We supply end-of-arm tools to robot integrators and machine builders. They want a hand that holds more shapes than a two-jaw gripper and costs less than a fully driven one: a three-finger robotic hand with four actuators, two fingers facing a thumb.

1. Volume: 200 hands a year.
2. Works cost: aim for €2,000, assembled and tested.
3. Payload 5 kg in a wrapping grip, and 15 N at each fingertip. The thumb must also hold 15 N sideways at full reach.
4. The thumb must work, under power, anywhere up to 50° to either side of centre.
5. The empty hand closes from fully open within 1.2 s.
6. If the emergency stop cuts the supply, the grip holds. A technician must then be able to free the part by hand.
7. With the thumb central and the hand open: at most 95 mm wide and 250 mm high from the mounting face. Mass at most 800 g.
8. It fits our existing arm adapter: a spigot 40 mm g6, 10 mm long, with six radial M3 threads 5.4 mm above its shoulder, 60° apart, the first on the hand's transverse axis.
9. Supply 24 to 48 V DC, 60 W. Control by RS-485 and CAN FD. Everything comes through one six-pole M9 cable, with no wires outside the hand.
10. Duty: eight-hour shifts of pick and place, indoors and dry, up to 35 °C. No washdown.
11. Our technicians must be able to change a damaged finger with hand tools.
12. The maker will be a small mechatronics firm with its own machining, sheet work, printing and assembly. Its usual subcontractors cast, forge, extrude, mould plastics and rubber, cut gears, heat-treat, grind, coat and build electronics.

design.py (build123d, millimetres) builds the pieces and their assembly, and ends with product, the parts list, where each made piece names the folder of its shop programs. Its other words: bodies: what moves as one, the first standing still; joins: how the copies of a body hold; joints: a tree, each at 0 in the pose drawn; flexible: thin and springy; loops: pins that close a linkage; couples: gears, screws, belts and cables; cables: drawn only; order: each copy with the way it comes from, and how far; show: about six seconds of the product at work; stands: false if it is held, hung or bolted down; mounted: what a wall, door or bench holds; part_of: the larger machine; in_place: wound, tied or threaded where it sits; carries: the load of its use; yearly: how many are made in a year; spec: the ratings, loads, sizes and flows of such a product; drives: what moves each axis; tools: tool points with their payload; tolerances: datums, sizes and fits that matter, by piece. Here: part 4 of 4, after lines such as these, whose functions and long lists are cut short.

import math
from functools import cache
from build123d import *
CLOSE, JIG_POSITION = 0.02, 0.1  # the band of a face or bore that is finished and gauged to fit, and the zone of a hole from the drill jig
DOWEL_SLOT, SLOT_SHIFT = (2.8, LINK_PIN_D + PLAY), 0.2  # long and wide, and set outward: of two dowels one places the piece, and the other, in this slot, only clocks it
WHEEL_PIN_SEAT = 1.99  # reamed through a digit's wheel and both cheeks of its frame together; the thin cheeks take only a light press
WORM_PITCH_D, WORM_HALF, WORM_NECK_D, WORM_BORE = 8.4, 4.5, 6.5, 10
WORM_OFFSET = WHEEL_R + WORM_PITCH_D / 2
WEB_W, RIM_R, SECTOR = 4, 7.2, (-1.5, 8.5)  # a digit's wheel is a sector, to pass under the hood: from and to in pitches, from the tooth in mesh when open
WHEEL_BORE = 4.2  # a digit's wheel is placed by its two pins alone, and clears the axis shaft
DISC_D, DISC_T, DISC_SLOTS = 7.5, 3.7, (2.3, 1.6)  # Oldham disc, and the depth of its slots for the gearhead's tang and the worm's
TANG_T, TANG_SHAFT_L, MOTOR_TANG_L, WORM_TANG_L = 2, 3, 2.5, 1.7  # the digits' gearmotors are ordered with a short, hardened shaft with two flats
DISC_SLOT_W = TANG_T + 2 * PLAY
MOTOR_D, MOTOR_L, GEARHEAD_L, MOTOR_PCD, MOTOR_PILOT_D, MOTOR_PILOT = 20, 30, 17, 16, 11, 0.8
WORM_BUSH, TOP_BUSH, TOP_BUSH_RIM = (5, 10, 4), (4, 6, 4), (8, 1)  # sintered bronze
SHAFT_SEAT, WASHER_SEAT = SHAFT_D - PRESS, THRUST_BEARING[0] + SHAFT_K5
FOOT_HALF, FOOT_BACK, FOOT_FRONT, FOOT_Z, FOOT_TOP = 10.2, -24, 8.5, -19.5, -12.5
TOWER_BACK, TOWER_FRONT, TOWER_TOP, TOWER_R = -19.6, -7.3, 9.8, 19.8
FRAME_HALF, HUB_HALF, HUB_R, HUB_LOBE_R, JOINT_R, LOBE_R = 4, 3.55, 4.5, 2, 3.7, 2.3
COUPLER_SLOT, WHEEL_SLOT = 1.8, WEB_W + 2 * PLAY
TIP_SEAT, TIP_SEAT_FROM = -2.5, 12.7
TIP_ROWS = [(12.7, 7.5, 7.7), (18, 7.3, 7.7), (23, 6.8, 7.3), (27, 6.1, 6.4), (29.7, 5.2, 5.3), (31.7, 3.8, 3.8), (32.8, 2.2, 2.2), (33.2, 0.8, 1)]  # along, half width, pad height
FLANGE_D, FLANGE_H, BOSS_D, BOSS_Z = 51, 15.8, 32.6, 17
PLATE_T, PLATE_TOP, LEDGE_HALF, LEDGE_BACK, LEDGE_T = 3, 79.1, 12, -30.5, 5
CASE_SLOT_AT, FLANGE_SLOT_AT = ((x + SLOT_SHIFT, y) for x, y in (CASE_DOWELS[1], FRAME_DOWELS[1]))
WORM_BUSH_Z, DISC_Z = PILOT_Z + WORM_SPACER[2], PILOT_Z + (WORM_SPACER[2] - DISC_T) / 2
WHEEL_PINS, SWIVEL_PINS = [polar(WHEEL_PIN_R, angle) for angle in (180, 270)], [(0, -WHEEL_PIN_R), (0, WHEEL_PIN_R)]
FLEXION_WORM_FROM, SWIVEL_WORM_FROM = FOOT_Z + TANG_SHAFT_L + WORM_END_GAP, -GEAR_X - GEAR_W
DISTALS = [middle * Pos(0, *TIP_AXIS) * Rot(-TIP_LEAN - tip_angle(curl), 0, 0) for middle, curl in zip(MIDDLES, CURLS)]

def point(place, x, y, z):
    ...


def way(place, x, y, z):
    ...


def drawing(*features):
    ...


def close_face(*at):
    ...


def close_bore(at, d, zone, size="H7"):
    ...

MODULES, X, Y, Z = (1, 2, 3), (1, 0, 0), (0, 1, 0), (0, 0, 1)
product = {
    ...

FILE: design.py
    "tolerances": {
        "Proximal frame": drawing(*[close_face(side * WHEEL_SLOT / 2, 0, 3) for side in (-1, 1)],
                                  *[close_bore((side * (HUB_HALF - 1), 0, 0), SHAFT_SEAT, CLOSE) for side in (-1, 1)],
                                  *[close_bore((side * (HUB_HALF - 1), y, z), WHEEL_PIN_SEAT, JIG_POSITION) for y, z in WHEEL_PINS for side in (-1, 1)]),
        "Worm wheel": drawing(*[close_face(-3, -3, side * WEB_W / 2) for side in (-1, 1)], close_bore((0, 0, 0), WHEEL_BORE, JIG_POSITION, "H11"),
                              *[close_bore((x, y, 0), WHEEL_PIN_SEAT, JIG_POSITION) for x, y in WHEEL_PINS]),
        "Flexion worm": drawing(*[close_face(0, side * TANG_T / 2, FLEXION_WORM_FROM + 1) for side in (-1, 1)]),
        "Oldham disc": drawing(*[close_face(*at) for side in (-1, 1) for at in ((side * DISC_SLOT_W / 2, 0, 1), (0, side * DISC_SLOT_W / 2, DISC_T - 1))]),
        "Knuckle": drawing(*[close_bore((0, -WORM_OFFSET, z), d, CLOSE) for d, z in ((MOTOR_PILOT_D, FOOT_Z + MOTOR_PILOT / 2), (WORM_BORE, WORM_BUSH_Z + 2), (TOP_BUSH[1], TOWER_TOP - 2))]),
        **{name: drawing(*[close_face(x, y + side * DOWEL_SLOT[1] / 2, z) for side in (-1, 1)])
           for name, (x, y), z in (("Swivel case", CASE_SLOT_AT, PLATE_TOP + 1), ("Wrist flange", FLANGE_SLOT_AT, FLANGE_H - 1))},
        "together": [["Swivel wheel", "Thumb carrier"], ["Worm wheel", "Proximal frame"]],  # their pin holes are reamed through both, and they stay pairs
    },
    "stands": False, "mounted": ["Wrist flange-1"], "part_of": "robot arm",
    "spec": {"grams": 700, "size": [85, None, 225], "volts": 24, "watts": 60,
             "loads": [{"on": f"Tip pad-{n}", "newtons": 15, "way": way(DISTALS[n - 1], 0, -1, 0), "at": point(DISTALS[n - 1], 0, TIP_SEAT + TIP_ROWS[3][2], TIP_ROWS[3][0])} for n in MODULES]},
}
